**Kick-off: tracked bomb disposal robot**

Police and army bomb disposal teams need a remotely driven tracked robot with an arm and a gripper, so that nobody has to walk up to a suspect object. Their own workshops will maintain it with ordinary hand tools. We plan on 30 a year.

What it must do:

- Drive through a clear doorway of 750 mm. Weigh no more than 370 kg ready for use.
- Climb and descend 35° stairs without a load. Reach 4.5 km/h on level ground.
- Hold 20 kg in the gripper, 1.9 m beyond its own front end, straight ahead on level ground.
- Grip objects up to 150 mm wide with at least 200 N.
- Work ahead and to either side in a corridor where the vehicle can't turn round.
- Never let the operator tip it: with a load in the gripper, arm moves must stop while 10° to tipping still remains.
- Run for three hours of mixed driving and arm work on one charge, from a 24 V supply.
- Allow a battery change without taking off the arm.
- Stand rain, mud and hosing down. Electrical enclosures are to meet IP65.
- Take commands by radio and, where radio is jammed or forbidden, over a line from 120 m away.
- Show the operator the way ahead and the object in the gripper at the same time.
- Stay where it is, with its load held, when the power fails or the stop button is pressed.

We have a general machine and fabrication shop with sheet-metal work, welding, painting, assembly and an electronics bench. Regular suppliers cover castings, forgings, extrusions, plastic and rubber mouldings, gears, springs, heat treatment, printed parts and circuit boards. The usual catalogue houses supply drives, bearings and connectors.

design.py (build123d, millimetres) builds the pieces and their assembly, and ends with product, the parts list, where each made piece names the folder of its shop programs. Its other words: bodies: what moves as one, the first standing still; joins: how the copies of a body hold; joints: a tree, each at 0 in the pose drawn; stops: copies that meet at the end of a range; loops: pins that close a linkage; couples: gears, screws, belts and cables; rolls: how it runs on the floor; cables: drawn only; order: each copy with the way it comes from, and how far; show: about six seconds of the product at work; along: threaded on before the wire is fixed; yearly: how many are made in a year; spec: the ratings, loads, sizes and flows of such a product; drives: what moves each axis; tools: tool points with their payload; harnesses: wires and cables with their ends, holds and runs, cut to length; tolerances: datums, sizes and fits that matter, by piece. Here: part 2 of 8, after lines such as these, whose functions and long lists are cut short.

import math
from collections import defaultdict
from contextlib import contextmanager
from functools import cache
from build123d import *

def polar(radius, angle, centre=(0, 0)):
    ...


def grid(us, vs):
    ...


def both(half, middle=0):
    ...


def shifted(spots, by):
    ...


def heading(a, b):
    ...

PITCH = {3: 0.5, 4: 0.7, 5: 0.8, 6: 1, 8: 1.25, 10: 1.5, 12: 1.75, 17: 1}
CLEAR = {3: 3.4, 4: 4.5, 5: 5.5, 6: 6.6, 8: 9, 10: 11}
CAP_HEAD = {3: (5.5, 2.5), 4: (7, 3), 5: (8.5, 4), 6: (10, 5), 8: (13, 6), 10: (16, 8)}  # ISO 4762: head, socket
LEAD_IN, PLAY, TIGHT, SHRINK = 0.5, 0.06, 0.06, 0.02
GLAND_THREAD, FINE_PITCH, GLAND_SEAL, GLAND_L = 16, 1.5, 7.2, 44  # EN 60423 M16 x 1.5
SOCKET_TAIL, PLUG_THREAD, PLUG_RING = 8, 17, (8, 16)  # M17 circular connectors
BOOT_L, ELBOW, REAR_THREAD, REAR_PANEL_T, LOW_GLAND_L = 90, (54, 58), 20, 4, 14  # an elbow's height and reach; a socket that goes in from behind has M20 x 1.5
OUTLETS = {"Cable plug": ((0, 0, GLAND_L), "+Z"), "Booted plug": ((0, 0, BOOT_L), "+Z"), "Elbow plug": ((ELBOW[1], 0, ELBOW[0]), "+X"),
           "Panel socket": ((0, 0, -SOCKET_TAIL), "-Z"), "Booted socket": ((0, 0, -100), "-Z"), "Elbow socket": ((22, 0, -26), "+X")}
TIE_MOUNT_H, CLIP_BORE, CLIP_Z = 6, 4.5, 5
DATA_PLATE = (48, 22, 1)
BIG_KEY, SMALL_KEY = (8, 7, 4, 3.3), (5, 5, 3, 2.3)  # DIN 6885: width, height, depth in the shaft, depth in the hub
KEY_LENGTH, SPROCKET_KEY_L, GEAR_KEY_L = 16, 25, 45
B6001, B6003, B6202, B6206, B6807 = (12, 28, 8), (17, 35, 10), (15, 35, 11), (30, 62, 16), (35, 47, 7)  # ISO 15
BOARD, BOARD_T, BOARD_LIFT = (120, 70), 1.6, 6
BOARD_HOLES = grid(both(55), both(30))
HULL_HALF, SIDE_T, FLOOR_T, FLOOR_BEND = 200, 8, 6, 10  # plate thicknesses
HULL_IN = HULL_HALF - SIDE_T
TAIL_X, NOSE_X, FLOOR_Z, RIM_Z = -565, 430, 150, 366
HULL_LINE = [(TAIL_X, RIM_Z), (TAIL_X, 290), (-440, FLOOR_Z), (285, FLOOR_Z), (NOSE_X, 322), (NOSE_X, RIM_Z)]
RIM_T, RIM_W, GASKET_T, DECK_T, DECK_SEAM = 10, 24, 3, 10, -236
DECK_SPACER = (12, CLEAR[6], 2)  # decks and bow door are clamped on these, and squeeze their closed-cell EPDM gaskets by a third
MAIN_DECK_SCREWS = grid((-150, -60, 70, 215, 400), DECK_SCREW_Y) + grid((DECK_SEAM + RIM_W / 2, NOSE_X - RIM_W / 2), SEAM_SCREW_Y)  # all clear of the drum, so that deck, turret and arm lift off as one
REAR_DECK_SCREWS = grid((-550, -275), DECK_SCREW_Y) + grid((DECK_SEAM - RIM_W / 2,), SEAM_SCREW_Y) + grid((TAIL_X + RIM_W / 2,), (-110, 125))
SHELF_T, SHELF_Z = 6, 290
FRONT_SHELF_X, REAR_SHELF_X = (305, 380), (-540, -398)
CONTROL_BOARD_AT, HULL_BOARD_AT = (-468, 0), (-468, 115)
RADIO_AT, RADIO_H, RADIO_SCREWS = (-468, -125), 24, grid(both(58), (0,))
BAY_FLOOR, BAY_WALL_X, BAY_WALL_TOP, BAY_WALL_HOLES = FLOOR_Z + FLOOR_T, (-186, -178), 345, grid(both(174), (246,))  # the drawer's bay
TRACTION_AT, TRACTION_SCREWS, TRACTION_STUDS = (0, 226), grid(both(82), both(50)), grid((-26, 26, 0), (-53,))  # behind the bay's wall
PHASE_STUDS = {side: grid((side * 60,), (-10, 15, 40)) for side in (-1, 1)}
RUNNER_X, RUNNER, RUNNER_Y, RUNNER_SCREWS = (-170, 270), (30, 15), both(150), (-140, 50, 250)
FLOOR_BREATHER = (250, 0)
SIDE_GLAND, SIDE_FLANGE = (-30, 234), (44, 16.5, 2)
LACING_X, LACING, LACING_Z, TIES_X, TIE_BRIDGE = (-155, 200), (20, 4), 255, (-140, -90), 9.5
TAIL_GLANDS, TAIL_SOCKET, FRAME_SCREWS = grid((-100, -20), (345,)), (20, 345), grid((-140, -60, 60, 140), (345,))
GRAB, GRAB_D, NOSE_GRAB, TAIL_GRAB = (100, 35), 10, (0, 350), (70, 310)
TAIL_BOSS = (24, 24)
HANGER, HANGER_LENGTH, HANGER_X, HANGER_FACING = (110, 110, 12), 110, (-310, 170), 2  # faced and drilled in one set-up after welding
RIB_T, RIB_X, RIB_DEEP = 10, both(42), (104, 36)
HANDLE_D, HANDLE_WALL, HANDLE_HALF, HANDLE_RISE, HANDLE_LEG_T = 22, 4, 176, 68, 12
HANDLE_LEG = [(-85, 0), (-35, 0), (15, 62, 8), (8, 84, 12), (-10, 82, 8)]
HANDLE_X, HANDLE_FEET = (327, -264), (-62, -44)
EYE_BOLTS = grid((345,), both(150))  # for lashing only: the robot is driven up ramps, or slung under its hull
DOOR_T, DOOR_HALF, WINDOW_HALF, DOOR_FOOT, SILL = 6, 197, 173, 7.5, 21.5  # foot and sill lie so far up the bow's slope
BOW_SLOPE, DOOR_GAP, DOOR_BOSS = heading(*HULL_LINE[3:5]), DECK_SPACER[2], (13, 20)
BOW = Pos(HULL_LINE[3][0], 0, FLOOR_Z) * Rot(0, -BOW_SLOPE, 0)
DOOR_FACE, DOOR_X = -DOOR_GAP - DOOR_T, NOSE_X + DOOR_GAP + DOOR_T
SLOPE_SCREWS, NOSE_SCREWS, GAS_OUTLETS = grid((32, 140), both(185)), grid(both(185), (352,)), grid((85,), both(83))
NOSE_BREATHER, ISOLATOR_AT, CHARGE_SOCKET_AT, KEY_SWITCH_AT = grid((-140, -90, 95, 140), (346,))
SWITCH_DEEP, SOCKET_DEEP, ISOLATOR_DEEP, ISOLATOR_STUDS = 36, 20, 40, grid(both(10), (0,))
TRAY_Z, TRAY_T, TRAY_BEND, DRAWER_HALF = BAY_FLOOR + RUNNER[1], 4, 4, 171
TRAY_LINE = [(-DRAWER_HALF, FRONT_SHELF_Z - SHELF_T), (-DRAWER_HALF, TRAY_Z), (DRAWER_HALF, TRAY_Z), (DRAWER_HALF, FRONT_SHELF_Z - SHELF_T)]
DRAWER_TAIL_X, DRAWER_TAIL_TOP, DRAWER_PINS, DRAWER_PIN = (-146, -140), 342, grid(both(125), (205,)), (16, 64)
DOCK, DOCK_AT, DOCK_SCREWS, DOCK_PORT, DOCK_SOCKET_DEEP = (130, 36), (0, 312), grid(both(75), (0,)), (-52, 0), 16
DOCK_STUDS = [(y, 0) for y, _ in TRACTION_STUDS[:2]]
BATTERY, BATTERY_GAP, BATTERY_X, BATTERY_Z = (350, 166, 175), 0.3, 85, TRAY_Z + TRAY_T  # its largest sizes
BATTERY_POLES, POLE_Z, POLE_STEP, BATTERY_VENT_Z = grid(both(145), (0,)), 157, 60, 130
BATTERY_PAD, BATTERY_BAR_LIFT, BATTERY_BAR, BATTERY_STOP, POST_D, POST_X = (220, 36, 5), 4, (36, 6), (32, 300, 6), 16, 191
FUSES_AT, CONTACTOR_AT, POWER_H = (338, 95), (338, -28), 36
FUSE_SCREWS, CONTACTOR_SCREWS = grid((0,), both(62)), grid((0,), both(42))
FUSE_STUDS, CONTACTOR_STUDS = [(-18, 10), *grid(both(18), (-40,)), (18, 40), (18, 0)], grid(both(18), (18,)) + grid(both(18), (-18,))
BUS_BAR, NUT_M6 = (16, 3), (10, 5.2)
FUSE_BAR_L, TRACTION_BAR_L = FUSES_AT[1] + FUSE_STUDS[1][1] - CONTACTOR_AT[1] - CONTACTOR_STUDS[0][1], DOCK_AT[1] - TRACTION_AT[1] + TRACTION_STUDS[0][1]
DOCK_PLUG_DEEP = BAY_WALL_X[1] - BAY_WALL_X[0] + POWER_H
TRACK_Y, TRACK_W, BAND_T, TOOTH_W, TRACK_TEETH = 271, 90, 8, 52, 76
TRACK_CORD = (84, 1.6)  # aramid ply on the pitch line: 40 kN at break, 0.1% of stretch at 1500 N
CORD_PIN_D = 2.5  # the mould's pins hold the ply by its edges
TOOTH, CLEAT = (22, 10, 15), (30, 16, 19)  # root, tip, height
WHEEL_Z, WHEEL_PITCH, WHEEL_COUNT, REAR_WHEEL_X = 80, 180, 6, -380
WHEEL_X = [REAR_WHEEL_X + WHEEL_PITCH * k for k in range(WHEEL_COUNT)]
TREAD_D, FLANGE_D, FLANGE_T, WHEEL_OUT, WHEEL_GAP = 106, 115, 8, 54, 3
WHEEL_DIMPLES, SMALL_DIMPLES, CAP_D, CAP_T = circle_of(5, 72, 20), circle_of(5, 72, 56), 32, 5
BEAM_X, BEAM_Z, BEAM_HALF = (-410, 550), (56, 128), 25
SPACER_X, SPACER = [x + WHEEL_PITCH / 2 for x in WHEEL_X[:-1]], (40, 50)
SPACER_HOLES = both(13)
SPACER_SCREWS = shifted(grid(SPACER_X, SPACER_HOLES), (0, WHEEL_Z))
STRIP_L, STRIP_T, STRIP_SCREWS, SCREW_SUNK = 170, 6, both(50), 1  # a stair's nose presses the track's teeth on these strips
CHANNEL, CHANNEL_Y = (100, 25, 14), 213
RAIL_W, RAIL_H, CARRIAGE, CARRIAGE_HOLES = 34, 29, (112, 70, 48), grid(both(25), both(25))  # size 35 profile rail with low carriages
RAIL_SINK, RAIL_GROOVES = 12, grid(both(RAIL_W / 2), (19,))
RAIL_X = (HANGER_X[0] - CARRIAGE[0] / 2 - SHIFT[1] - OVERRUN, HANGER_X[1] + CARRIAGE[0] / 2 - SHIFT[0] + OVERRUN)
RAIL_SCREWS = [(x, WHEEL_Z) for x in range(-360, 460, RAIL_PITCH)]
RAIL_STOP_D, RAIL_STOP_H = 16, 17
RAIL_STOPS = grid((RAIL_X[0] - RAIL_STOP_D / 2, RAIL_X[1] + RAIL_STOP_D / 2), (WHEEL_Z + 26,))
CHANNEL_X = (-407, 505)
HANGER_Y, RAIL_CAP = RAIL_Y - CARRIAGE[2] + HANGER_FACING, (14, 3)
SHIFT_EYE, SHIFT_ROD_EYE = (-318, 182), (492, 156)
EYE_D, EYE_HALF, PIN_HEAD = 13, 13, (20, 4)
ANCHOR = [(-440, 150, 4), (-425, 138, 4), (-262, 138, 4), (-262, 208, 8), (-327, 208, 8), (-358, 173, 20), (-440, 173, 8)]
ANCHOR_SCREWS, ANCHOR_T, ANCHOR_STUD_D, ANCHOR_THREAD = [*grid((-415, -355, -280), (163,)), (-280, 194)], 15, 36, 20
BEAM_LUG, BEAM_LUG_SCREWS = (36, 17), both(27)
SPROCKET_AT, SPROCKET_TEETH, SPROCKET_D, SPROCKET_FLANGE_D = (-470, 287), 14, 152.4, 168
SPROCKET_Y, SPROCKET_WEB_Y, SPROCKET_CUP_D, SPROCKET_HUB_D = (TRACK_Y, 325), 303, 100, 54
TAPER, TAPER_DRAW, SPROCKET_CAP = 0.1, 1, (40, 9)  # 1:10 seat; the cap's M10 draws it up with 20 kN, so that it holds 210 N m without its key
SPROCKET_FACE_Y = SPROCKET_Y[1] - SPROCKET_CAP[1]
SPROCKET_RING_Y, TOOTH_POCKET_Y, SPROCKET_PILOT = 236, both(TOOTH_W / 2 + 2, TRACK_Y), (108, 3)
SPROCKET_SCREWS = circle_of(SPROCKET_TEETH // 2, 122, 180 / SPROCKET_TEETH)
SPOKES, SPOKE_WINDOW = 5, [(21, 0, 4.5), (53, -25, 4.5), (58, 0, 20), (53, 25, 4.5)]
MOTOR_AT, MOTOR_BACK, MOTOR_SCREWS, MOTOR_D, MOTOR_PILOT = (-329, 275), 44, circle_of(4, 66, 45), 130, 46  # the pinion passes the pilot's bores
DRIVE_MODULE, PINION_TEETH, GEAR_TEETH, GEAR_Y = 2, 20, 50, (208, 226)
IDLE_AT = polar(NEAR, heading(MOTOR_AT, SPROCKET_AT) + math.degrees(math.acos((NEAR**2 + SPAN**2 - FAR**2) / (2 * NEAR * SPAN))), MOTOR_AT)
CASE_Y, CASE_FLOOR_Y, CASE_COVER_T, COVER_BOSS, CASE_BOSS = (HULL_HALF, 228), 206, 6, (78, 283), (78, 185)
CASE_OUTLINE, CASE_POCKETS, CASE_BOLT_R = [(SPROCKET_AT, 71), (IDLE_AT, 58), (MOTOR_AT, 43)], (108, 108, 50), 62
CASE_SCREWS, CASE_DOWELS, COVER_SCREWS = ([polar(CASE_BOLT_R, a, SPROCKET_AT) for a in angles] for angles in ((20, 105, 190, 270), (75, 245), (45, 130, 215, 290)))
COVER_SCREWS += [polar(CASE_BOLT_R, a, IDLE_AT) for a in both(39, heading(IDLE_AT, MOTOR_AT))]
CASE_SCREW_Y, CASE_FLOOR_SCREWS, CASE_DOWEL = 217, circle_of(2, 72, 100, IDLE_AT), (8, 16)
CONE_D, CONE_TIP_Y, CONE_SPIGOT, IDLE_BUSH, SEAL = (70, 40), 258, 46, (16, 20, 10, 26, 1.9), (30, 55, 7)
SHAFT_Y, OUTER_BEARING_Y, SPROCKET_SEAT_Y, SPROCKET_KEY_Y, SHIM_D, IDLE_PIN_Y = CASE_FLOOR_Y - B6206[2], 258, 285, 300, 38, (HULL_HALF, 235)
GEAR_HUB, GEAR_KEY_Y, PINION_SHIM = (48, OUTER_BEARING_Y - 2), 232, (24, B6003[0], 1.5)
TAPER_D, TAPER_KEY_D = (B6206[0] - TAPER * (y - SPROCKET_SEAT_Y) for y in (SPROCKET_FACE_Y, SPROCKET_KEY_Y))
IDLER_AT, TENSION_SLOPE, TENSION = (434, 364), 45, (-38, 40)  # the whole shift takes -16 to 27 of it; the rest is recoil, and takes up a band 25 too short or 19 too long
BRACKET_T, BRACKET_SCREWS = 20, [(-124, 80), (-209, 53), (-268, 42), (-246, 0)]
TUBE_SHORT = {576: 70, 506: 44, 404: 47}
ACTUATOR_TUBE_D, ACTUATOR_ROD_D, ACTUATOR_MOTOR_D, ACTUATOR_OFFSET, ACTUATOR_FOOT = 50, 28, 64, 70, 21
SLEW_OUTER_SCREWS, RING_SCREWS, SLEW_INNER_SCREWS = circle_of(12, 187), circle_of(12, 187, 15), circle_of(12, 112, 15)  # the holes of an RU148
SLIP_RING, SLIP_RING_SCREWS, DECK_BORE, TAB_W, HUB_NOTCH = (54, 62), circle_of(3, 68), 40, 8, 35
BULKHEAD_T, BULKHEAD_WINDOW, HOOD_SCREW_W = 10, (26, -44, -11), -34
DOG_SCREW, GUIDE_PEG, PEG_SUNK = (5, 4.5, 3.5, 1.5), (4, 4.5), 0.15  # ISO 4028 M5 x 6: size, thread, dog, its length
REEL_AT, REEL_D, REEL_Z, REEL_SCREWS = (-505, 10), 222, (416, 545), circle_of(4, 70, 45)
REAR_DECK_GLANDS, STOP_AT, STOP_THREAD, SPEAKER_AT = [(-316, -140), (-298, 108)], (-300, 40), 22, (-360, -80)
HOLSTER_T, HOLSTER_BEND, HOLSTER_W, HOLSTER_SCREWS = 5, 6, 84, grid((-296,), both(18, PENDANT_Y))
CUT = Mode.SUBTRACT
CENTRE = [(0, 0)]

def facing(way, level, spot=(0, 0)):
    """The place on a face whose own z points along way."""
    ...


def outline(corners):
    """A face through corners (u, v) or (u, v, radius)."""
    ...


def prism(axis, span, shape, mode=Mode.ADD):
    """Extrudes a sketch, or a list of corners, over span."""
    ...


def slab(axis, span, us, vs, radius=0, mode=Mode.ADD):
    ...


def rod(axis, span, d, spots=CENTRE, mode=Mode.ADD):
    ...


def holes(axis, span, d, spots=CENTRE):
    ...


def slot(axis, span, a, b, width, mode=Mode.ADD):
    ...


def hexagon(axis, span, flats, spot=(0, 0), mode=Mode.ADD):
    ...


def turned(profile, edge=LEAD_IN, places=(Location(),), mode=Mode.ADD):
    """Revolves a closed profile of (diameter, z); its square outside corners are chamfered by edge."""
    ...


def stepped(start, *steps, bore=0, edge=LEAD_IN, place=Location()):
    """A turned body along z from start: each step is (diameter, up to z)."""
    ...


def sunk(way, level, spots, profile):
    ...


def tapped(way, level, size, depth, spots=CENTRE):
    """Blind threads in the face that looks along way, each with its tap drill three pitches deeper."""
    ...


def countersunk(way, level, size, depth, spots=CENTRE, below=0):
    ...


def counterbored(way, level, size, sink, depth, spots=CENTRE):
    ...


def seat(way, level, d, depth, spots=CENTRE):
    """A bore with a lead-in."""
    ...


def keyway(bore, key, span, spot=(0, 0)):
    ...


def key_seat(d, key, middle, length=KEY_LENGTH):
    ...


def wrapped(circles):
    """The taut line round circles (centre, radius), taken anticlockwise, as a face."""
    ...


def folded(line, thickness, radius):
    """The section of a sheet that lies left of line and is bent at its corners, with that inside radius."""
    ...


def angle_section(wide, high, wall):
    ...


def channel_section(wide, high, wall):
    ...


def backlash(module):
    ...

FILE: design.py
def gear_face(module, teeth, shift=0, rim=math.inf):
    """Involute teeth of 20 degrees, the first one on +x; shift moves their profile outward."""
    pitch = module * teeth / 2
    base, root, tip = pitch * math.cos(math.radians(20)), pitch + shift - 1.25 * module, min(pitch + shift + module, rim)

    def half(radius):
        involute = [math.tan(a) - a for a in (math.radians(20), math.acos(min(base / radius, 1)))]
        return math.degrees((math.pi * module / 2 + 2 * shift * math.tan(math.radians(20)) - backlash(module)) / (2 * pitch) + involute[0] - involute[1])

    low = base if base > root + 0.2 else root
    radii, edges = (low, (low + tip) / 2, tip), []
    for k in range(teeth):
        at, step = 360 * k / teeth, 360 / teeth
        up, down = ([polar(r, at + side * half(r)) for r in radii] for side in (-1, 1))
        feet = [polar(root, a) for a in (at - half(low), at + half(low), at + step - half(low))]
        edges += [Edge.make_three_point_arc(*up), Edge.make_line(up[2], down[2]), Edge.make_three_point_arc(*down[::-1]), Edge.make_line(*feet[1:])]
        if low > root:
            edges += [Edge.make_line(feet[0], up[0]), Edge.make_line(down[0], feet[1])]
    return Face(Wire(edges))


def ring(outside, bore, length, edge=LEAD_IN):
    with BuildPart() as part:
        stepped(0, (outside, length), bore=bore, edge=edge)
    return part.part


def headed_pin(d, length, head, thread):
    """Its head lies below z = 0; an end screw holds it."""
    with BuildPart() as part:
        stepped(-head[1], (head[0], 0), (d - PLAY, length))
        tapped("+Z", length, thread, 2.5 * thread)
    return part.part


def board_holes(at):
    return shifted(BOARD_HOLES, at)


# ======== Standard parts
@cache
def make_screw(kind, size, length):
    with BuildPart() as part:
        tip = [(0, -length), (size - PITCH[size], -length), (size, PITCH[size] / 2 - length)]
        if kind == "Cap":
            head, socket = CAP_HEAD[size]
            top, profile = size, [(size, 0), (head, 0), (head, 0.9 * size), (head - 0.2 * size, size)]
        elif kind == "Button":
            top, socket = 0.55 * size, 0.63 * size
            profile = [(size, 0), (1.8 * size, 0), (1.8 * size, 0.1 * size), (1.45 * size, 0.38 * size), (0.85 * size, top)]
        else:
            top, socket, profile = 0, 0.63 * size, [(size, -0.62 * size), (2.24 * size, 0)]
        turned([*tip, *profile, (0, top)], 0)
        hexagon("Z", (top - 0.4 * size, top), socket, mode=CUT)
    return part.part


def make_bearing_inner(size):
    bore, outside, width = size
    return ring(bore + 0.32 * (outside - bore), bore, width, 0.3)


def make_bearing_outer(size):
    bore, outside, width = size
    with BuildPart() as part:
        lip, land = bore + 0.32 * (outside - bore) + 0.1, outside - 0.3 * (outside - bore)
        turned([(lip, 0.3), (land, 0.3), (land, 0), (outside, 0), (outside, width), (land, width), (land, width - 0.3), (lip, width - 0.3)], 0.3)
    return part.part


def make_flanged_bush(size):
    bore, outside, length, flange, flange_t = size
    with BuildPart() as part:
        stepped(flange_t - length, (outside, 0), (flange, flange_t), bore=bore, edge=0.3)
    return part.part


def make_key(key, length=KEY_LENGTH):
    with BuildPart() as part:
        ends = both((length - key[0]) / 2)
        slot("X", (0, key[1]), (0, ends[0]), (0, ends[1]), key[0])
    return part.part


def make_gland():
    with BuildPart() as part:
        stepped(-6, (GLAND_THREAD, 0), (21, 8), (24, 20), (19, 26), (22, 34), (15, GLAND_L), bore=GLAND_SEAL)
        hexagon("Z", (0, 4), 22)
        holes("Z", (0, 4), GLAND_SEAL)
    return part.part


def make_panel_socket():
    with BuildPart() as part:
        stepped(-SOCKET_TAIL, (GLAND_THREAD, 0), (21, PLUG_RING[0]), (PLUG_THREAD, PLUG_RING[1]))
        hexagon("Z", (0, 4), 22)
    return part.part


def make_cable_plug():
    with BuildPart() as part:
        stepped(PLUG_RING[0], (24, 20), (19, 26), (22, 34), (15, GLAND_L))
        holes("Z", PLUG_RING, PLUG_THREAD)
    return part.part


def make_booted_plug():
    with BuildPart() as part:
        turned([(0, PLUG_RING[0]), (30, PLUG_RING[0]), (30, 28), (22, 28), (22, 34), (28, 34), (28, 44), (24, 44), (24, 52), (22, 54), (18, 78), (13, 82), (12, BOOT_L), (0, BOOT_L)], 1)
        holes("Z", PLUG_RING, PLUG_THREAD)
    return part.part


def make_elbow_plug():
    """Its boot points along x."""
    with BuildPart() as part:
        high, reach = ELBOW
        stepped(PLUG_RING[0], (26, 26), (21, 38), (18, high + 9), edge=1)
        stepped(0, (13, 16), (15, 36), (10, reach), edge=1, place=facing("+X", 0, (0, high)))
        holes("Z", PLUG_RING, PLUG_THREAD)
    return part.part


def rear_socket():
    """The shell of a socket that is screwed in from behind its panel, whose face lies on z = 0."""
    stepped(-16, (22, -REAR_PANEL_T), (REAR_THREAD, PLUG_RING[0]), (PLUG_THREAD, PLUG_RING[1]))
    hexagon("Z", (-REAR_PANEL_T - 4, -REAR_PANEL_T), 24)


def make_booted_socket():
    with BuildPart() as part:
        tail = OUTLETS["Booted socket"][0][2]
        rear_socket()
        turned([(0, tail), (18, tail), (25, tail + 24), (25, -38), (28, -36), (28, -22), (19, -22), (19, -16), (0, -16)])
    return part.part


def make_elbow_socket():
    with BuildPart() as part:
        reach, _, level = OUTLETS["Elbow socket"][0]
        rear_socket()
        stepped(level - 10, (18, -16), edge=1)
        stepped(0, (14, 11), (17, reach), place=facing("+X", 0, (0, level)))
    return part.part


def make_low_gland():
    with BuildPart() as part:
        turned([(0, -6), (GLAND_THREAD, -6), (GLAND_THREAD, 9), (11, LOW_GLAND_L), (0, LOW_GLAND_L)])
        hexagon("Z", (0, 4), 18)
        holes("Z", (-6, LOW_GLAND_L), GLAND_SEAL)
    return part.part


def make_dog_screw():
    """Its shoulder lies on z = 0."""
    with BuildPart() as part:
        size, thread, dog_d, dog_l = DOG_SCREW
        stepped(-dog_l, (dog_d, 0), (size, thread), edge=0.3)
        hexagon("Z", (thread - 2, thread), size / 2, mode=CUT)
    return part.part


def make_lead_clip():
    """The lead is pressed into it, along x."""
    with BuildPart() as part:
        slab("Z", (0, 2), both(10), both(10), 2)
        rod("X", both(6), CLIP_BORE + 4, [(0, CLIP_Z)])
        holes("X", both(6), CLIP_BORE, [(0, CLIP_Z)])
        slab("X", both(6), both(1.5), (CLIP_Z, 2 * CLIP_Z), mode=CUT)
    return part.part


def make_data_plate():
    with BuildPart() as part:
        length, wide, thickness = DATA_PLATE
        slab("Z", (0, thickness), both(length / 2), both(wide / 2), 2)
    return part.part


def make_coil_socket():
    """With the coiled lead's plug on it."""
    with BuildPart() as part:
        stepped(-BULKHEAD_T, (GLAND_THREAD, 0), (21, 8), (24, 20), (19, 26), (22, 34), (15, GLAND_L))
        hexagon("Z", (0, 4), 22)
    return part.part


def make_tie_mount():
    """The cable lies on its bridge, along x."""
    with BuildPart() as part:
        slab("Z", (0, 2), both(10), both(10), 2)
        slab("Z", (2, TIE_MOUNT_H), both(6), both(4))
        slab("Y", both(4), both(3), (2, TIE_MOUNT_H - 1.5), mode=CUT)
    return part.part


def make_blanking_cap():
    with BuildPart() as part:
        stepped(-6, (GLAND_THREAD, 0), (24, 4), (19, 10), (23, 22), (8, 25))
    return part.part


def make_standoff():
    with BuildPart() as part:
        hexagon("Z", (0, BOARD_LIFT), 5.5)
        rod("Z", (-4, 0), 3)
        holes("Z", (1, BOARD_LIFT), 3)
    return part.part


def make_board():
    with BuildPart() as part:
        slab("Z", (0, BOARD_T), both(BOARD[0] / 2), both(BOARD[1] / 2))
        holes("Z", (0, BOARD_T), 3.2, BOARD_HOLES)
    return part.part


def make_actuator_case(size):
    """The rear eye lies on the origin along y, and the rod leaves along z."""
    closed, stroke, case, motor_end, motor_angle, eye, _ = size
    motor, case_end, tube_end = polar(ACTUATOR_OFFSET, motor_angle - 90), ACTUATOR_FOOT + case, closed - TUBE_SHORT[closed]
    with BuildPart() as part:
        for span, inset in (((ACTUATOR_FOOT, case_end - 22), 0), ((case_end - 22, case_end - 20), 1), ((case_end - 20, case_end), 0)):
            prism("Z", span, wrapped([((0, 0), 33 - inset), (motor, 35 - inset)]))
        stepped(case_end, (ACTUATOR_TUBE_D + 6, case_end + 8), (ACTUATOR_TUBE_D, tube_end), edge=1.5)
        stepped(case_end, (ACTUATOR_MOTOR_D, motor_end - 14), (ACTUATOR_MOTOR_D + 2, motor_end - 4), (22, motor_end), edge=1.5, place=Pos(*motor))
        for centre, turns in (((0, 0), (130, 230)), (motor, (-50, 50))):
            screw_heads(7, *(facing("-Z", ACTUATOR_FOOT, polar(28, motor_angle - 90 + turn, centre)) for turn in turns))
        ear = eye / 2 + 7.5
        slab("Y", both(EYE_HALF), both(ear), (-ear, ACTUATOR_FOOT + ear), ear - 1)
        holes("Y", both(EYE_HALF), eye)
        holes("Z", (tube_end - 15 - stroke - 30, tube_end - 15), 40)
        holes("Z", (tube_end - 15, tube_end), ACTUATOR_ROD_D + 0.1)
    return part.part


def make_actuator_rod(size):
    """Its eye lies on the origin."""
    closed, stroke, *_, eye = size
    tail, head = -TUBE_SHORT[closed] - 15 - stroke - 30, eye / 2 + 9
    with BuildPart() as part:
        stepped(tail, (39.9, tail + 30), (ACTUATOR_ROD_D, -head - 8), (20, -eye / 2 - 2))
        rod("Y", both(EYE_HALF), 2 * head)
        holes("Y", both(EYE_HALF), eye)
    return part.part


# ======== Hull
def on_slope(spots):
    """From the tensioner's slope to the hull's side."""
    return [polar(math.hypot(*s), heading((0, 0), s) + TENSION_SLOPE, IDLER_AT) for s in spots]


def hull_side(side):
    with BuildPart() as part:
        span = both(SIDE_T / 2)
        prism("Y", span, [*HULL_LINE[:4], (*HULL_LINE[4], FLOOR_BEND + FLOOR_T), HULL_LINE[5]])
        holes("Y", span, MOTOR_PILOT + 0.3, [MOTOR_AT])
        holes("Y", span, CASE_BOSS[0] + 0.3, [SPROCKET_AT])
        holes("Y", span, 6, CASE_SCREWS + CASE_FLOOR_SCREWS)
        countersunk("+Y" if side > 0 else "-Y", side * SIDE_T / 2, 6, SIDE_T, shifted(MOTOR_SCREWS, MOTOR_AT))
        holes("Y", span, 8, ANCHOR_SCREWS + on_slope(BRACKET_SCREWS))
        holes("Y", span, GLAND_THREAD, [SIDE_GLAND])
    return part.part


def make_left_side():
    return hull_side(1)


def make_right_side():
    return hull_side(-1)


def bow_holes(d, spots, span):
    """Square to the bow's slope."""
    turned([(0, span[0]), (d, span[0]), (d, span[1]), (0, span[1])], 0, [BOW * Pos(*spot) for spot in spots], CUT)


def bow_window():
    sill = polar(SILL, BOW_SLOPE, HULL_LINE[3])
    inside, outside = (polar(2 * FLOOR_T, BOW_SLOPE + turn, sill) for turn in (90, -90))
    prism("Y", both(WINDOW_HALF), [inside, outside, (DOOR_X, outside[1]), (DOOR_X, RIM_Z), (inside[0], RIM_Z)], CUT)


def bow_line(offset):
    """So far outside the bow, from the door's foot up to the rim's top."""
    foot, half_turn = polar(DOOR_FOOT, BOW_SLOPE, HULL_LINE[3]), (90 - BOW_SLOPE) / 2
    return [polar(offset, BOW_SLOPE - 90, foot), polar(offset / math.cos(math.radians(half_turn)), -half_turn, HULL_LINE[4]), (NOSE_X + offset, RIM_Z + RIM_T)]


def grab_screws(at):
    return grid(both(GRAB[0] / 2, at[0]), at[1:])


def make_hull_floor():
    with BuildPart() as part:
        tail, floor = (TAIL_X, TAIL_X + FLOOR_T), (FLOOR_Z, BAY_FLOOR)
        prism("Y", both(HULL_IN), folded(HULL_LINE, FLOOR_T, FLOOR_BEND))
        bow_window()
        bow_holes(CLEAR[6], SLOPE_SCREWS, (0, FLOOR_T))
        holes("X", (NOSE_X - FLOOR_T, NOSE_X), CLEAR[6], NOSE_SCREWS)
        holes("X", tail, CLEAR[8], FRAME_SCREWS)
        holes("X", tail, CLEAR[6], grab_screws(TAIL_GRAB))
        holes("X", tail, GLAND_THREAD, [*TAIL_GLANDS, TAIL_SOCKET])
        holes("Z", floor, GLAND_THREAD, [FLOOR_BREATHER])
        holes("Z", floor, 4, grid(RUNNER_SCREWS, RUNNER_Y))
    return part.part


def rim_frame(thickness, hole):
    with BuildPart() as part:
        span = (0, thickness)
        slab("Z", span, (TAIL_X, NOSE_X), both(HULL_HALF), 3)
        for hatch in ((TAIL_X + RIM_W, DECK_SEAM - RIM_W), (DECK_SEAM + RIM_W, NOSE_X - RIM_W)):
            slab("Z", span, hatch, both(HULL_HALF - RIM_W), 8, CUT)
        holes("Z", span, hole, MAIN_DECK_SCREWS + REAR_DECK_SCREWS)
    return part.part


def make_hull_rim():
    return rim_frame(RIM_T, 6)


def make_deck_gasket():
    return rim_frame(GASKET_T, DECK_SPACER[0] + 0.5)


def make_deck_spacer():
    return ring(*DECK_SPACER, 0)


def shelf(reach, half, *threads):
    with BuildPart() as part:
        slab("Z", (-SHELF_T, 0), reach, both(half))
        for size, spots in threads:
            holes("Z", (-SHELF_T, 0), size, spots)
    return part.part


def make_front_shelf():
    return shelf(FRONT_SHELF_X, DRAWER_HALF, (5, shifted(FUSE_SCREWS, FUSES_AT) + shifted(CONTACTOR_SCREWS, CONTACTOR_AT)))


def make_lacing_bar():
    """It guides the drawer, and a lead is tied to it; its edge on y = 0 is welded to the hull's side."""
    with BuildPart() as part:
        wide, thickness = LACING
        slab("Z", both(thickness / 2), LACING_X, (-wide, 0))
        for x, y in grid(TIES_X, both(4.5, -TIE_BRIDGE)):
            slot("Z", both(thickness / 2), (x - 4, y), (x + 4, y), 4.5, CUT)
    return part.part


def make_rear_shelf():
    with BuildPart() as part:
        add(shelf(REAR_SHELF_X, HULL_IN, (5, shifted(RADIO_SCREWS, RADIO_AT)), (3, board_holes(CONTROL_BOARD_AT) + board_holes(HULL_BOARD_AT))))
        for side in (-1, 1):
            slab("Z", (-SHELF_T, 0), both(CASE_BOSS[0] / 2 + 3, SPROCKET_AT[0]), (side * (CASE_BOSS[1] - 2), side * HULL_HALF), 3, CUT)
    return part.part


def dock_window(span):
    slab("X", span, both(DOCK[0] / 2 + 1, DOCK_AT[0]), both(DOCK[1] / 2 + 1, DOCK_AT[1]), 3, CUT)
    holes("X", span, 4, shifted(DOCK_SCREWS, DOCK_AT))


def make_bay_wall():
    with BuildPart() as part:
        slab("X", BAY_WALL_X, both(HULL_IN), (BAY_FLOOR, BAY_WALL_TOP), 8)
        dock_window(BAY_WALL_X)
        holes("X", BAY_WALL_X, 5, shifted(TRACTION_SCREWS, TRACTION_AT))
        holes("X", BAY_WALL_X, CLEAR[8], DRAWER_PINS)
        holes("X", BAY_WALL_X, 20, BAY_WALL_HOLES)
    return part.part


def make_drawer_pin():
    """It takes the drawer's tail before the dock's contacts meet, and holds it down."""
    with BuildPart() as part:
        (d, length), shoulder = DRAWER_PIN, DRAWER_TAIL_X[0] - BAY_WALL_X[1] - 3
        turned([(0, 0), (24, 0), (24, shoulder), (d, shoulder), (d, length - 12), (d / 2, length), (0, length)])
        tapped("-Z", 0, 8, 16)
    return part.part


def make_drawer_runner():
    with BuildPart() as part:
        wide, high = RUNNER
        slab("Z", (0, high), RUNNER_X, both(wide / 2))
        countersunk("+Z", high, 4, high, grid(RUNNER_SCREWS, (0,)), SCREW_SUNK)
    return part.part


def make_door_boss():
    """A blind nut for the bow door, welded inside the hull."""
    with BuildPart() as part:
        stepped(0, DOOR_BOSS)
        tapped("-Z", 0, 6, 13)
    return part.part


def make_door_gasket():
    with BuildPart() as part:
        prism("Y", both(DOOR_HALF), folded(bow_line(GASKET_T), GASKET_T, FLOOR_BEND + FLOOR_T))
        bow_window()
        bow_holes(DECK_SPACER[0] + 0.5, SLOPE_SCREWS, (DOOR_FACE, 1))
        holes("X", (NOSE_X, DOOR_X), DECK_SPACER[0] + 0.5, NOSE_SCREWS)
    return part.part


def make_bow_door():
    with BuildPart() as part:
        nose, slope = (NOSE_X, DOOR_X), (DOOR_FACE - 1, 0)
        prism("Y", both(DOOR_HALF), folded(bow_line(-DOOR_FACE), DOOR_T, FLOOR_BEND + FLOOR_T + DOOR_GAP))
        bow_holes(CLEAR[6], SLOPE_SCREWS, slope)
        bow_holes(GLAND_THREAD, GAS_OUTLETS, slope)
        holes("X", nose, CLEAR[6], NOSE_SCREWS + grab_screws(NOSE_GRAB))
        holes("X", nose, STOP_THREAD, [KEY_SWITCH_AT, ISOLATOR_AT])
        holes("X", nose, GLAND_THREAD, [CHARGE_SOCKET_AT, NOSE_BREATHER])
    return part.part


def make_battery_tray():
    """A channel whose sides are welded to the door's slope."""
    with BuildPart() as part:
        foot, knee, _ = bow_line(DOOR_GAP)
        heel = TRAY_Z + TRAY_T + TRAY_BEND + 2
        front, toe = (foot[0] + (z - foot[1]) / math.tan(math.radians(BOW_SLOPE)) for z in (TRAY_Z, heel))
        prism("X", (DRAWER_TAIL_X[1], NOSE_X), folded(TRAY_LINE, TRAY_T, TRAY_BEND))
        prism("Y", both(DOOR_HALF), [(front, FLOOR_Z), (front, heel), (toe, heel), knee, (knee[0], FLOOR_Z)], CUT)
    return part.part


def make_drawer_tail():
    with BuildPart() as part:
        slab("X", DRAWER_TAIL_X, both(DRAWER_HALF), (TRAY_Z, DRAWER_TAIL_TOP), TRAY_T + TRAY_BEND)
        dock_window(DRAWER_TAIL_X)
        holes("X", DRAWER_TAIL_X, DRAWER_PIN[0] + 0.5, DRAWER_PINS)
        slot("X", DRAWER_TAIL_X, *grid(both(45), (250,)), 32, CUT)  # a hand hole
    return part.part


def make_battery_stop():
    """Its origin lies under the middle of the batteries."""
    with BuildPart() as part:
        (wide, length, high), edge = BATTERY_STOP, BATTERY[0] / 2 + BATTERY_GAP
        slab("Z", (0, high), (edge, edge + wide), both(length / 2), 3)
        holes("Z", (0, high), POST_D + 0.3, [(POST_X, 0)])
    return part.part


def dock_half(deep):
    """Its flange lies on z = 0, and it mates toward +z."""
    wide, high = both(DOCK[0] / 2), both(DOCK[1] / 2)
    slab("Z", (-deep, 15), wide, high, 3)
    slab("Z", (0, 4), both(DOCK_SCREWS[1][0] + 8), high, 3)
    holes("Z", (0, 4), CLEAR[4], DOCK_SCREWS)
    rod("Z", (-deep - 11, -deep), 6, DOCK_STUDS)


def make_dock_plug():
    with BuildPart() as part:
        dock_half(DOCK_PLUG_DEEP)
        slab("Z", (15, 28), both(DOCK[0] / 2 - 6), both(DOCK[1] / 2 - 6), 3)
    return part.part


def make_dock_socket():
    with BuildPart() as part:
        dock_half(DOCK_SOCKET_DEEP)
        slab("Z", (2, 15), both(DOCK[0] / 2 - 5), both(DOCK[1] / 2 - 5), 3, CUT)
    return part.part


def make_isolator():
    """It is screwed into the door from behind; z = 0 lies on the door's face."""
    with BuildPart() as part:
        stepped(-ISOLATOR_DEEP, (34, -DOOR_T), (STOP_THREAD, 0), (19, 12), edge=1)
        rod("Z", (-ISOLATOR_DEEP - 11, -ISOLATOR_DEEP), 6, ISOLATOR_STUDS)
        holes("Z", (-4, 12), 10)
    return part.part


def make_isolator_key():
    with BuildPart() as part:
        stepped(-4, (10, 12), (22, 18), edge=1)
        slab("Y", both(3), both(20), (16, 34), 5)
    return part.part


def make_grab_handle():
    with BuildPart() as part:
        (left, right), high = both(GRAB[0] / 2), GRAB[1]
        with BuildLine(Plane.XZ) as wire:
            FilletPolyline((left, 0), (left, high), (right, high), (right, 0), radius=14)
        sweep(Pos(left, 0) * Face(Wire.make_circle(GRAB_D / 2)), wire.line)
        holes("Z", (0, 12), 6, grab_screws((0, 0)))
    return part.part


def make_socket_flange():
    return ring(*SIDE_FLANGE, 0)


def make_battery_post():
    with BuildPart() as part:
        top = BATTERY[2] + BATTERY_BAR_LIFT
        stepped(0, (POST_D, top))
        tapped("+Z", top, 6, 16)
    return part.part


def make_battery_pad():
    with BuildPart() as part:
        length, wide, thickness = BATTERY_PAD
        slab("Z", (-thickness, 0), both(length / 2), both(wide / 2), 3)
    return part.part


def make_tail_boss():
    """A blind nut for the rear frame, welded inside the hull."""
    with BuildPart() as part:
        stepped(0, TAIL_BOSS)
        tapped("-Z", 0, 8, 16)
    return part.part


def make_key_switch():
    with BuildPart() as part:
        stepped(-SWITCH_DEEP, (20, -FLOOR_T), (STOP_THREAD, 0), (29, 4), (22, 12), edge=1)
        slab("Z", (8, 12), both(1), both(4), mode=CUT)
    return part.part


def make_charge_socket():
    with BuildPart() as part:
        stepped(-SOCKET_DEEP, (14, -FLOOR_T), (GLAND_THREAD, 0), (24, 3), (21, 14))
    return part.part


def make_battery_bar():
    with BuildPart() as part:
        slab("Z", (0, BATTERY_BAR[1]), both(POST_X + 11), both(BATTERY_BAR[0] / 2), 8)
        countersunk("+Z", BATTERY_BAR[1], 6, BATTERY_BAR[1], grid(both(POST_X), (0,)))
    return part.part


def handle_screws(x, lean):
    return grid([x + lean * foot for foot in HANDLE_FEET], both(HANDLE_HALF - HANDLE_LEG_T / 2))


def make_main_deck():
    with BuildPart() as part:
        span = (0, DECK_T)
        slab("Z", span, (DECK_SEAM + 1, NOSE_X), both(HULL_HALF), 3)
        holes("Z", span, CLEAR[6], MAIN_DECK_SCREWS)
        countersunk("-Z", 0, 6, DECK_T, handle_screws(HANDLE_X[0], 1) + handle_screws(HANDLE_X[1], -1))
        holes("Z", span, CLEAR[8], RING_SCREWS)
        holes("Z", span, DECK_BORE)
        holes("Z", span, 4, SLIP_RING_SCREWS)
        holes("Z", span, 8, EYE_BOLTS)
    return part.part


def make_rear_deck():
    with BuildPart() as part:
        span = (0, DECK_T)
        slab("Z", span, (TAIL_X, DECK_SEAM - 1), both(HULL_HALF), 3)
        holes("Z", span, CLEAR[6], REAR_DECK_SCREWS + shifted(REEL_SCREWS, REEL_AT))
        holes("Z", span, GLAND_THREAD, [*REAR_DECK_GLANDS, SPEAKER_AT])
        holes("Z", span, STOP_THREAD, [STOP_AT])
        holes("Z", span, 30, [REEL_AT])
        holes("Z", span, 5, HOLSTER_SCREWS)
    return part.part


def make_handle_leg():
    with BuildPart() as part:
        prism("Y", both(HANDLE_LEG_T / 2), HANDLE_LEG)
        tapped("-Z", 0, 6, 12, grid(HANDLE_FEET, (0,)))
    return part.part


def make_handle_bar():
    with BuildPart() as part:
        rod("Y", both(HANDLE_HALF - HANDLE_LEG_T), HANDLE_D)
        holes("Y", both(HANDLE_HALF), HANDLE_D - 2 * HANDLE_WALL)
    return part.part


def make_hanger():
    with BuildPart() as part:
        prism("X", both(HANGER_LENGTH / 2), angle_section(*HANGER))
        slab("Y", (0, HANGER_FACING), both(HANGER_LENGTH / 2), (0, HANGER[1]), mode=CUT)
        holes("Y", (0, HANGER[2]), CLEAR[8], shifted(CARRIAGE_HOLES, (0, FLOOR_Z - WHEEL_Z)))
    return part.part


def make_hanger_rib():
    """An arch under the floor, which braces a left hanger against a right one."""
    with BuildPart() as part:
        (wide, _, wall), (ends, middle) = HANGER, RIB_DEEP
        leg, toe = HANGER_Y - wall, HANGER_Y - wide - 1
        half = [(toe, 0), (toe, -wall), (leg - 12, -wall), (leg, -wall - 12), (leg, -ends), (leg - 14, -ends, 4), (toe, -middle, 40)]
        prism("X", both(RIB_T / 2), half + [(-y, *rest) for y, *rest in half[::-1]])
    return part.part


def make_breather():
    with BuildPart() as part:
        stepped(-FLOOR_T, (GLAND_THREAD, 0), (18, 10), edge=1)
        hexagon("Z", (0, 4), 20)
    return part.part


def make_gas_outlet():
    with BuildPart() as part:
        add(make_breather())
        stepped(-FLOOR_T - 10, (12, -FLOOR_T))
        holes("Z", (-FLOOR_T - 10, 10), 4)
    return part.part


def bus_bar(length):
    with BuildPart() as part:
        ends = [(0, 0), (length, 0)]
        slot("Z", (0, BUS_BAR[1]), *ends, BUS_BAR[0])
        holes("Z", (0, BUS_BAR[1]), CLEAR[6], ends)
    return part.part


def make_fuse_bar():
    return bus_bar(FUSE_BAR_L)


def make_traction_bar():
    return bus_bar(TRACTION_BAR_L)


def make_nut():
    with BuildPart() as part:
        hexagon("Z", (0, NUT_M6[1]), NUT_M6[0])
        holes("Z", (0, NUT_M6[1]), 6)
    return part.part


def make_eye_bolt():
    with BuildPart() as part:
        stepped(-13, (8, 0), (20, 6))  # DIN 580 M8
        rod("Y", both(4), 36, [(0, 18.5)])
        holes("Y", both(4), 20, [(0, 18.5)])
    return part.part


def make_battery():
    with BuildPart() as part:
        length, wide, high = BATTERY
        prism("X", both(length / 2), [(-wide / 2, 0, 5), (wide / 2, 0, 5), (wide / 2, high), (-wide / 2, high)])
        for side in (-1, 1):
            slab("Z", (POLE_Z - 4, high), (side * length / 2, side * (length / 2 - POLE_STEP)), both(wide / 2), mode=CUT)
        rod("Z", (POLE_Z - 4, POLE_Z), 18, BATTERY_POLES)
        rod("Z", (POLE_Z, POLE_Z + 10), 6, BATTERY_POLES)
    return part.part


def footed_unit(size, foot, screws, studs=()):
    """A bought box on a drilled foot plate, with M6 studs on top."""
    with BuildPart() as part:
        slab("Z", (0, 4), both(foot[0] / 2), both(foot[1] / 2), 4)
        slab("Z", (4, size[2]), both(size[0] / 2), both(size[1] / 2), 4)
        holes("Z", (0, 4), CLEAR[5], screws)
        if studs:
            rod("Z", (size[2], size[2] + 11), 6, studs)
    return part.part


def make_fuse_block():
    return footed_unit((60, 108, POWER_H), (60, 138), FUSE_SCREWS, FUSE_STUDS)


def make_contactor():
    return footed_unit((56, 68, POWER_H), (56, 98), CONTACTOR_SCREWS, CONTACTOR_STUDS)

def make_traction_controller():
    return footed_unit((148, 124, POWER_H), (178, 124), TRACTION_SCREWS, TRACTION_STUDS + PHASE_STUDS[-1] + PHASE_STUDS[1])


def make_radio():
    return footed_unit((100, 64, RADIO_H), (130, 64), RADIO_SCREWS)


# ======== Running gear
def make_road_wheel():
    """z runs outward from the track's middle."""
    with BuildPart() as part:
        bore, back, flange = B6202[0], BEAM_HALF + WHEEL_GAP, WHEEL_OUT - FLANGE_T
        turned([(bore, BEAM_HALF), (21, BEAM_HALF), (21, back), (TREAD_D, back), (TREAD_D, flange), (FLANGE_D, flange), (FLANGE_D, WHEEL_OUT - 2),
                (FLANGE_D - 4, WHEEL_OUT), (CAP_D + 0.4, WHEEL_OUT), (CAP_D + 0.4, WHEEL_OUT - CAP_T), (bore, WHEEL_OUT - CAP_T)])
        holes("Z", (WHEEL_OUT - 2, WHEEL_OUT), 14, WHEEL_DIMPLES)
        holes("Z", (WHEEL_OUT - 2, WHEEL_OUT), 7, SMALL_DIMPLES)
    return part.part


def make_wheel_axle():
    with BuildPart() as part:
        end, shoulder, journal = WHEEL_OUT - CAP_T, BEAM_HALF - B6202[2], B6202[0]
        stepped(-end, (journal, -shoulder), (journal + 4, shoulder), (journal, end))
        tapped("+Z", end, 6, 14)
        tapped("-Z", -end, 6, 14)
    return part.part


def make_hub_cap():
    with BuildPart() as part:
        stepped(0, (CAP_D, CAP_T))
        countersunk("+Z", CAP_T, 6, CAP_T)
    return part.part


def make_wheel_beam():
    with BuildPart() as part:
        axles = grid(WHEEL_X, (WHEEL_Z,))
        low, top = BEAM_Z
        prism("Y", both(BEAM_HALF), [(BEAM_X[0], low, 24), (BEAM_X[1], low, 24), (BEAM_X[1], 96, 10), (BEAM_X[1] - 14, top, 8),
                                     (BEAM_X[0] + 20, top, 8), (BEAM_X[0], 94, 10)])  # both ends clear the track's teeth over the whole shift
        holes("Y", both(BEAM_HALF), B6202[1] - 5, axles)
        seat("+Y", BEAM_HALF, B6202[1] - SHRINK, B6202[2], axles)
        seat("-Y", -BEAM_HALF, B6202[1] - SHRINK, B6202[2], axles)
        holes("Y", both(BEAM_HALF), 8, SPACER_SCREWS)
        tapped("-Z", low, 4, 9, strip_screws())
        tapped("+Z", top, 8, 16, [(SHIFT_ROD_EYE[0] + x, 0) for x in BEAM_LUG_SCREWS])
    return part.part


def strip_screws():
    return [(x + along, 0) for x in SPACER_X for along in STRIP_SCREWS]


def make_slide_strip():
    """Its back lies on z = 0; the screws' heads lie below its face."""
    with BuildPart() as part:
        slab("Z", (0, STRIP_T), both(STRIP_L / 2), both(BEAM_HALF), 3)
        countersunk("+Z", STRIP_T, 4, STRIP_T, grid(STRIP_SCREWS, (0,)), SCREW_SUNK)
    return part.part


def make_beam_spacer():
    with BuildPart() as part:
        span = (0, TRACK_Y - BEAM_HALF - CHANNEL_Y)
        slab("Z", span, both(SPACER[0] / 2), both(SPACER[1] / 2))
        holes("Z", span, CLEAR[8], grid((0,), SPACER_HOLES))
    return part.part


def make_guide_channel():
    """Its back lies on z = 0."""
    with BuildPart() as part:
        prism("X", CHANNEL_X, channel_section(*CHANNEL))
        countersunk("+Z", CHANNEL[2], 8, CHANNEL[2], grid(SPACER_X, SPACER_HOLES))
        holes("Z", (0, CHANNEL[2]), 8, [(x, 0) for x, _ in RAIL_SCREWS])
        holes("Z", (0, CHANNEL[2]), 6, [(x, side * (z - WHEEL_Z)) for x, z in RAIL_STOPS for side in (-1, 1)])
    return part.part


def make_rail():
    with BuildPart() as part:
        slab("X", RAIL_X, both(RAIL_W / 2), (0, RAIL_H))
        holes("X", RAIL_X, 5, RAIL_GROOVES)
        counterbored("+Z", RAIL_H, 8, RAIL_SINK, RAIL_H, [(x, 0) for x, _ in RAIL_SCREWS])
    return part.part


def make_carriage():
    with BuildPart() as part:
        length = both(CARRIAGE[0] / 2)
        slab("X", length, both(CARRIAGE[1] / 2), (7.5, CARRIAGE[2]), 2)
        slab("X", length, both(RAIL_W / 2 + 0.05), (0, RAIL_H + 0.05), mode=CUT)
        rod("X", length, 4.9, RAIL_GROOVES)
        holes("Z", (CARRIAGE[2] - 12, CARRIAGE[2]), 8, CARRIAGE_HOLES)
    return part.part


def make_rail_stop():
    return ring(RAIL_STOP_D, CLEAR[6], RAIL_STOP_H)


def make_beam_lug():
    """A fork about the shift actuator's rod eye."""
    with BuildPart() as part:
        foot, (half, ear) = BEAM_Z[1] - SHIFT_ROD_EYE[1], BEAM_LUG
        prism("Y", both(BEAM_HALF), [(-half, foot), (half, foot), (half, foot + 9), (ear, foot + 9), (ear, ear, 14), (-ear, ear, 14), (-ear, foot + 9), (-half, foot + 9)])
        slab("Z", (foot + 9, ear), both(half), both(EYE_HALF + 0.5), mode=CUT)
        holes("Y", both(BEAM_HALF), EYE_D)
        countersunk("+Z", foot + 9, 8, 9, grid(BEAM_LUG_SCREWS, (0,)))
    return part.part


def make_eye_pin():
    return headed_pin(EYE_D, 2 * BEAM_HALF, PIN_HEAD, 6)


def make_shift_anchor():
    with BuildPart() as part:
        span = both(ANCHOR_T / 2)
        prism("Y", span, ANCHOR)
        holes("Y", span, CLEAR[8], ANCHOR_SCREWS)
        holes("Y", span, ANCHOR_THREAD, [SHIFT_EYE])
    return part.part


def make_anchor_stud():
    """z runs outward from the anchor plate."""
    with BuildPart() as part:
        shoulder = TRACK_Y - EYE_HALF - 0.3 - HULL_HALF - ANCHOR_T
        end = shoulder + 2 * EYE_HALF + 0.6
        stepped(0.5 - ANCHOR_T, (ANCHOR_THREAD, -3), (ANCHOR_THREAD - 2.4, 0), (ANCHOR_STUD_D, shoulder), (EYE_D - PLAY, end))
        holes("X", both(ANCHOR_STUD_D), CLEAR[8], [(0, shoulder / 2)])  # for a tommy bar
        tapped("+Z", end, 6, 15)
    return part.part


def track_line(offset):
    """The track's path, offset outward from the band's inner face."""
    tread = TREAD_D / 2 + offset
    return wrapped([(SPROCKET_AT, SPROCKET_D / 2 + offset), ((WHEEL_X[0], WHEEL_Z), tread), ((WHEEL_X[-1], WHEEL_Z), tread), (IDLER_AT, tread)])


def track_stations():
    """The place and heading of each tooth on the cord line; the first lies dead astern of the sprocket."""
    cord = track_line(BAND_T / 2).outer_wire()
    first = cord.param_at_point(polar((SPROCKET_D + BAND_T) / 2, 180, SPROCKET_AT))
    spots = [(first + k / TRACK_TEETH) % 1 for k in range(TRACK_TEETH)]
    return [Location(cord @ t, heading((0, 0), tuple(cord % t))) for t in spots]


def lug(size, way, grow=0):
    root, tip, height = size
    top = way * (BAND_T / 2 + height + grow)
    return outline([(-root / 2 - grow - 1, 0), (root / 2 + grow + 1, 0), (tip / 2 + grow, top, 0.55 * tip + grow), (-tip / 2 - grow, top, 0.55 * tip + grow)])


def make_track_cord():
    with BuildPart() as part:
        inside, outside = (track_line(offset) for offset in both(TRACK_CORD[1] / 2, BAND_T / 2))
        prism("Y", both(TRACK_CORD[0] / 2), outside - inside)
    return part.part


def track_rubber():
    with BuildPart() as part:
        stations = track_stations()
        with BuildSketch(mode=Mode.PRIVATE) as band:
            add(track_line(BAND_T))
            add([place * lug(CLEAT, -1) for place in stations[::2]])
            add(track_line(0), mode=CUT)
        prism("Y", both(TRACK_W / 2), band.sketch)
        with BuildSketch(mode=Mode.PRIVATE) as teeth:
            add([place * lug(TOOTH, 1) for place in stations])
        prism("Y", both(TOOTH_W / 2), teeth.sketch)
        for side in (-1, 1):
            holes("Y", sorted((side * TRACK_CORD[0] / 2, side * TRACK_W / 2)), CORD_PIN_D, [tuple(place.position)[:2] for place in stations[::4]])
    return part.part


def make_track():
    with BuildPart() as part:
        add(track_rubber())
        add(make_track_cord(), mode=CUT)
    return part.part


# ======== Track drive. Sprocket, shafts, motor and cone: z is the distance from the hull's middle.
def tooth_pockets():
    with BuildSketch(mode=Mode.PRIVATE) as gaps:
        with PolarLocations((SPROCKET_D + BAND_T) / 2, SPROCKET_TEETH):
            add(lug(TOOTH, 1, 1), rotation=90)
    return gaps.sketch


def make_sprocket_ring():
    """The sprocket's inner half: it carries the inner side of the band, and shuts the teeth in."""
    with BuildPart() as part:
        pilot, deep = SPROCKET_PILOT
        rod("Z", (SPROCKET_RING_Y, SPROCKET_Y[0]), SPROCKET_D)
        rod("Z", (SPROCKET_Y[0], SPROCKET_Y[0] + deep - 0.5), pilot - PLAY)
        prism("Z", TOOTH_POCKET_Y, tooth_pockets(), CUT)
        holes("Z", (SPROCKET_RING_Y, SPROCKET_Y[1]), SPROCKET_CUP_D)
        countersunk("-Z", SPROCKET_RING_Y, 6, SPROCKET_Y[0] - SPROCKET_RING_Y, SPROCKET_SCREWS)
    return part.part


def sprocket_blank():
    with BuildPart() as part:
        inner, outer = SPROCKET_Y
        rod("Z", (inner, outer - FLANGE_T), SPROCKET_D)
        rod("Z", (outer - FLANGE_T, outer), SPROCKET_FLANGE_D)
        prism("Z", TOOTH_POCKET_Y, tooth_pockets(), CUT)
        holes("Z", (inner, inner + SPROCKET_PILOT[1]), SPROCKET_PILOT[0])
        tapped("-Z", inner, 6, 17, SPROCKET_SCREWS)
        holes("Z", (inner, SPROCKET_WEB_Y), SPROCKET_CUP_D)
        holes("Z", (outer - CAP_T, outer), SPROCKET_FLANGE_D - 44)
        rod("Z", (SPROCKET_SEAT_Y, SPROCKET_WEB_Y), SPROCKET_HUB_D)
        with BuildSketch(mode=Mode.PRIVATE) as windows:
            with PolarLocations(0, SPOKES, 36):
                add(outline(SPOKE_WINDOW))
        prism("Z", (SPROCKET_WEB_Y, outer), windows.sketch, CUT)
        holes("Z", (SPROCKET_FACE_Y, outer), SPROCKET_CAP[0] + 0.5)
        holes("Z", SPROCKET_Y, math.floor(TAPER_D))
    return part.part


def make_sprocket():
    with BuildPart() as part:
        add(sprocket_blank())
        sunk("-Z", SPROCKET_SEAT_Y, CENTRE, [(B6206[0], 0), (TAPER_D, SPROCKET_FACE_Y - SPROCKET_SEAT_Y), (0, SPROCKET_FACE_Y - SPROCKET_SEAT_Y)])
        keyway(TAPER_KEY_D, BIG_KEY, SPROCKET_Y)
    return part.part


def make_sprocket_shaft():
    with BuildPart() as part:
        end, journal = SPROCKET_FACE_Y - TAPER_DRAW, B6206[0]
        turned([(0, SHAFT_Y), (journal, SHAFT_Y), (journal, CASE_FLOOR_Y), (SHIM_D, CASE_FLOOR_Y), (SHIM_D, GEAR_Y[0]), (journal, GEAR_Y[0]),
                (journal, SPROCKET_SEAT_Y), (TAPER_D + TAPER * TAPER_DRAW, end), (0, end)])
        key_seat(journal, BIG_KEY, GEAR_KEY_Y, GEAR_KEY_L)
        ends = both((SPROCKET_KEY_L - BIG_KEY[0]) / 2, SPROCKET_KEY_Y)
        slot("X", (TAPER_KEY_D / 2 - BIG_KEY[2], journal / 2), *grid((0,), ends), BIG_KEY[0], CUT)
        tapped("+Z", end, 10, 22)
    return part.part


def make_sprocket_cap():
    with BuildPart() as part:
        stepped(0, SPROCKET_CAP)
        countersunk("+Z", SPROCKET_CAP[1], 10, SPROCKET_CAP[1])
    return part.part


def spur_gear(module, teeth, width, bore, key=None):
    with BuildPart() as part:
        prism("Z", (0, width), gear_face(module, teeth))
        seat("+Z", width, bore, width)
        seat("-Z", 0, bore, width)
        if key:
            keyway(bore, key, (0, width))
    return part.part


def make_drive_pinion():
    return spur_gear(DRIVE_MODULE, PINION_TEETH, GEAR_Y[1] - GEAR_Y[0], B6003[0], SMALL_KEY)


def make_idle_gear():
    return spur_gear(DRIVE_MODULE, GEAR_TEETH, GEAR_Y[1] - GEAR_Y[0], IDLE_BUSH[1])


def make_drive_gear():
    with BuildPart() as part:
        length = GEAR_HUB[1] - GEAR_Y[0]
        prism("Z", (0, GEAR_Y[1] - GEAR_Y[0]), gear_face(DRIVE_MODULE, GEAR_TEETH))
        rod("Z", (0, length), GEAR_HUB[0])
        seat("+Z", length, B6206[0], length)
        seat("-Z", 0, B6206[0], length)
        keyway(B6206[0], BIG_KEY, (0, length))
    return part.part


def make_left_gear_case():
    """It lies on the hull's side, located by its boss and by the motor's pilot, and is packed with grease."""
    with BuildPart() as part:
        prism("Y", CASE_Y, wrapped(CASE_OUTLINE))
        rod("Y", (CASE_BOSS[1], CASE_Y[0]), CASE_BOSS[0], [SPROCKET_AT])
        for (centre, _), d in zip(CASE_OUTLINE, CASE_POCKETS):
            holes("Y", (CASE_FLOOR_Y, CASE_Y[1]), d, [centre])
        seat("+Y", CASE_FLOOR_Y, B6206[1] - SHRINK, B6206[2], [SPROCKET_AT])
        holes("Y", (SHAFT_Y - 2, SHAFT_Y), B6206[1] - 8, [SPROCKET_AT])
        seat("+Y", CASE_FLOOR_Y, IDLE_BUSH[0], CASE_FLOOR_Y - IDLE_PIN_Y[0], [IDLE_AT])
        seat("-Y", CASE_Y[0], MOTOR_PILOT, CASE_FLOOR_Y - CASE_Y[0], [MOTOR_AT])
        counterbored("+Y", CASE_Y[1], 6, CASE_Y[1] - CASE_SCREW_Y, CASE_Y[1] - CASE_Y[0], CASE_SCREWS)
        countersunk("+Y", CASE_FLOOR_Y, 6, CASE_FLOOR_Y - CASE_Y[0], CASE_FLOOR_SCREWS)
        holes("Y", CASE_Y, CASE_DOWEL[0], CASE_DOWELS)
        tapped("+Y", CASE_Y[1], 6, 16, COVER_SCREWS)
    return part.part
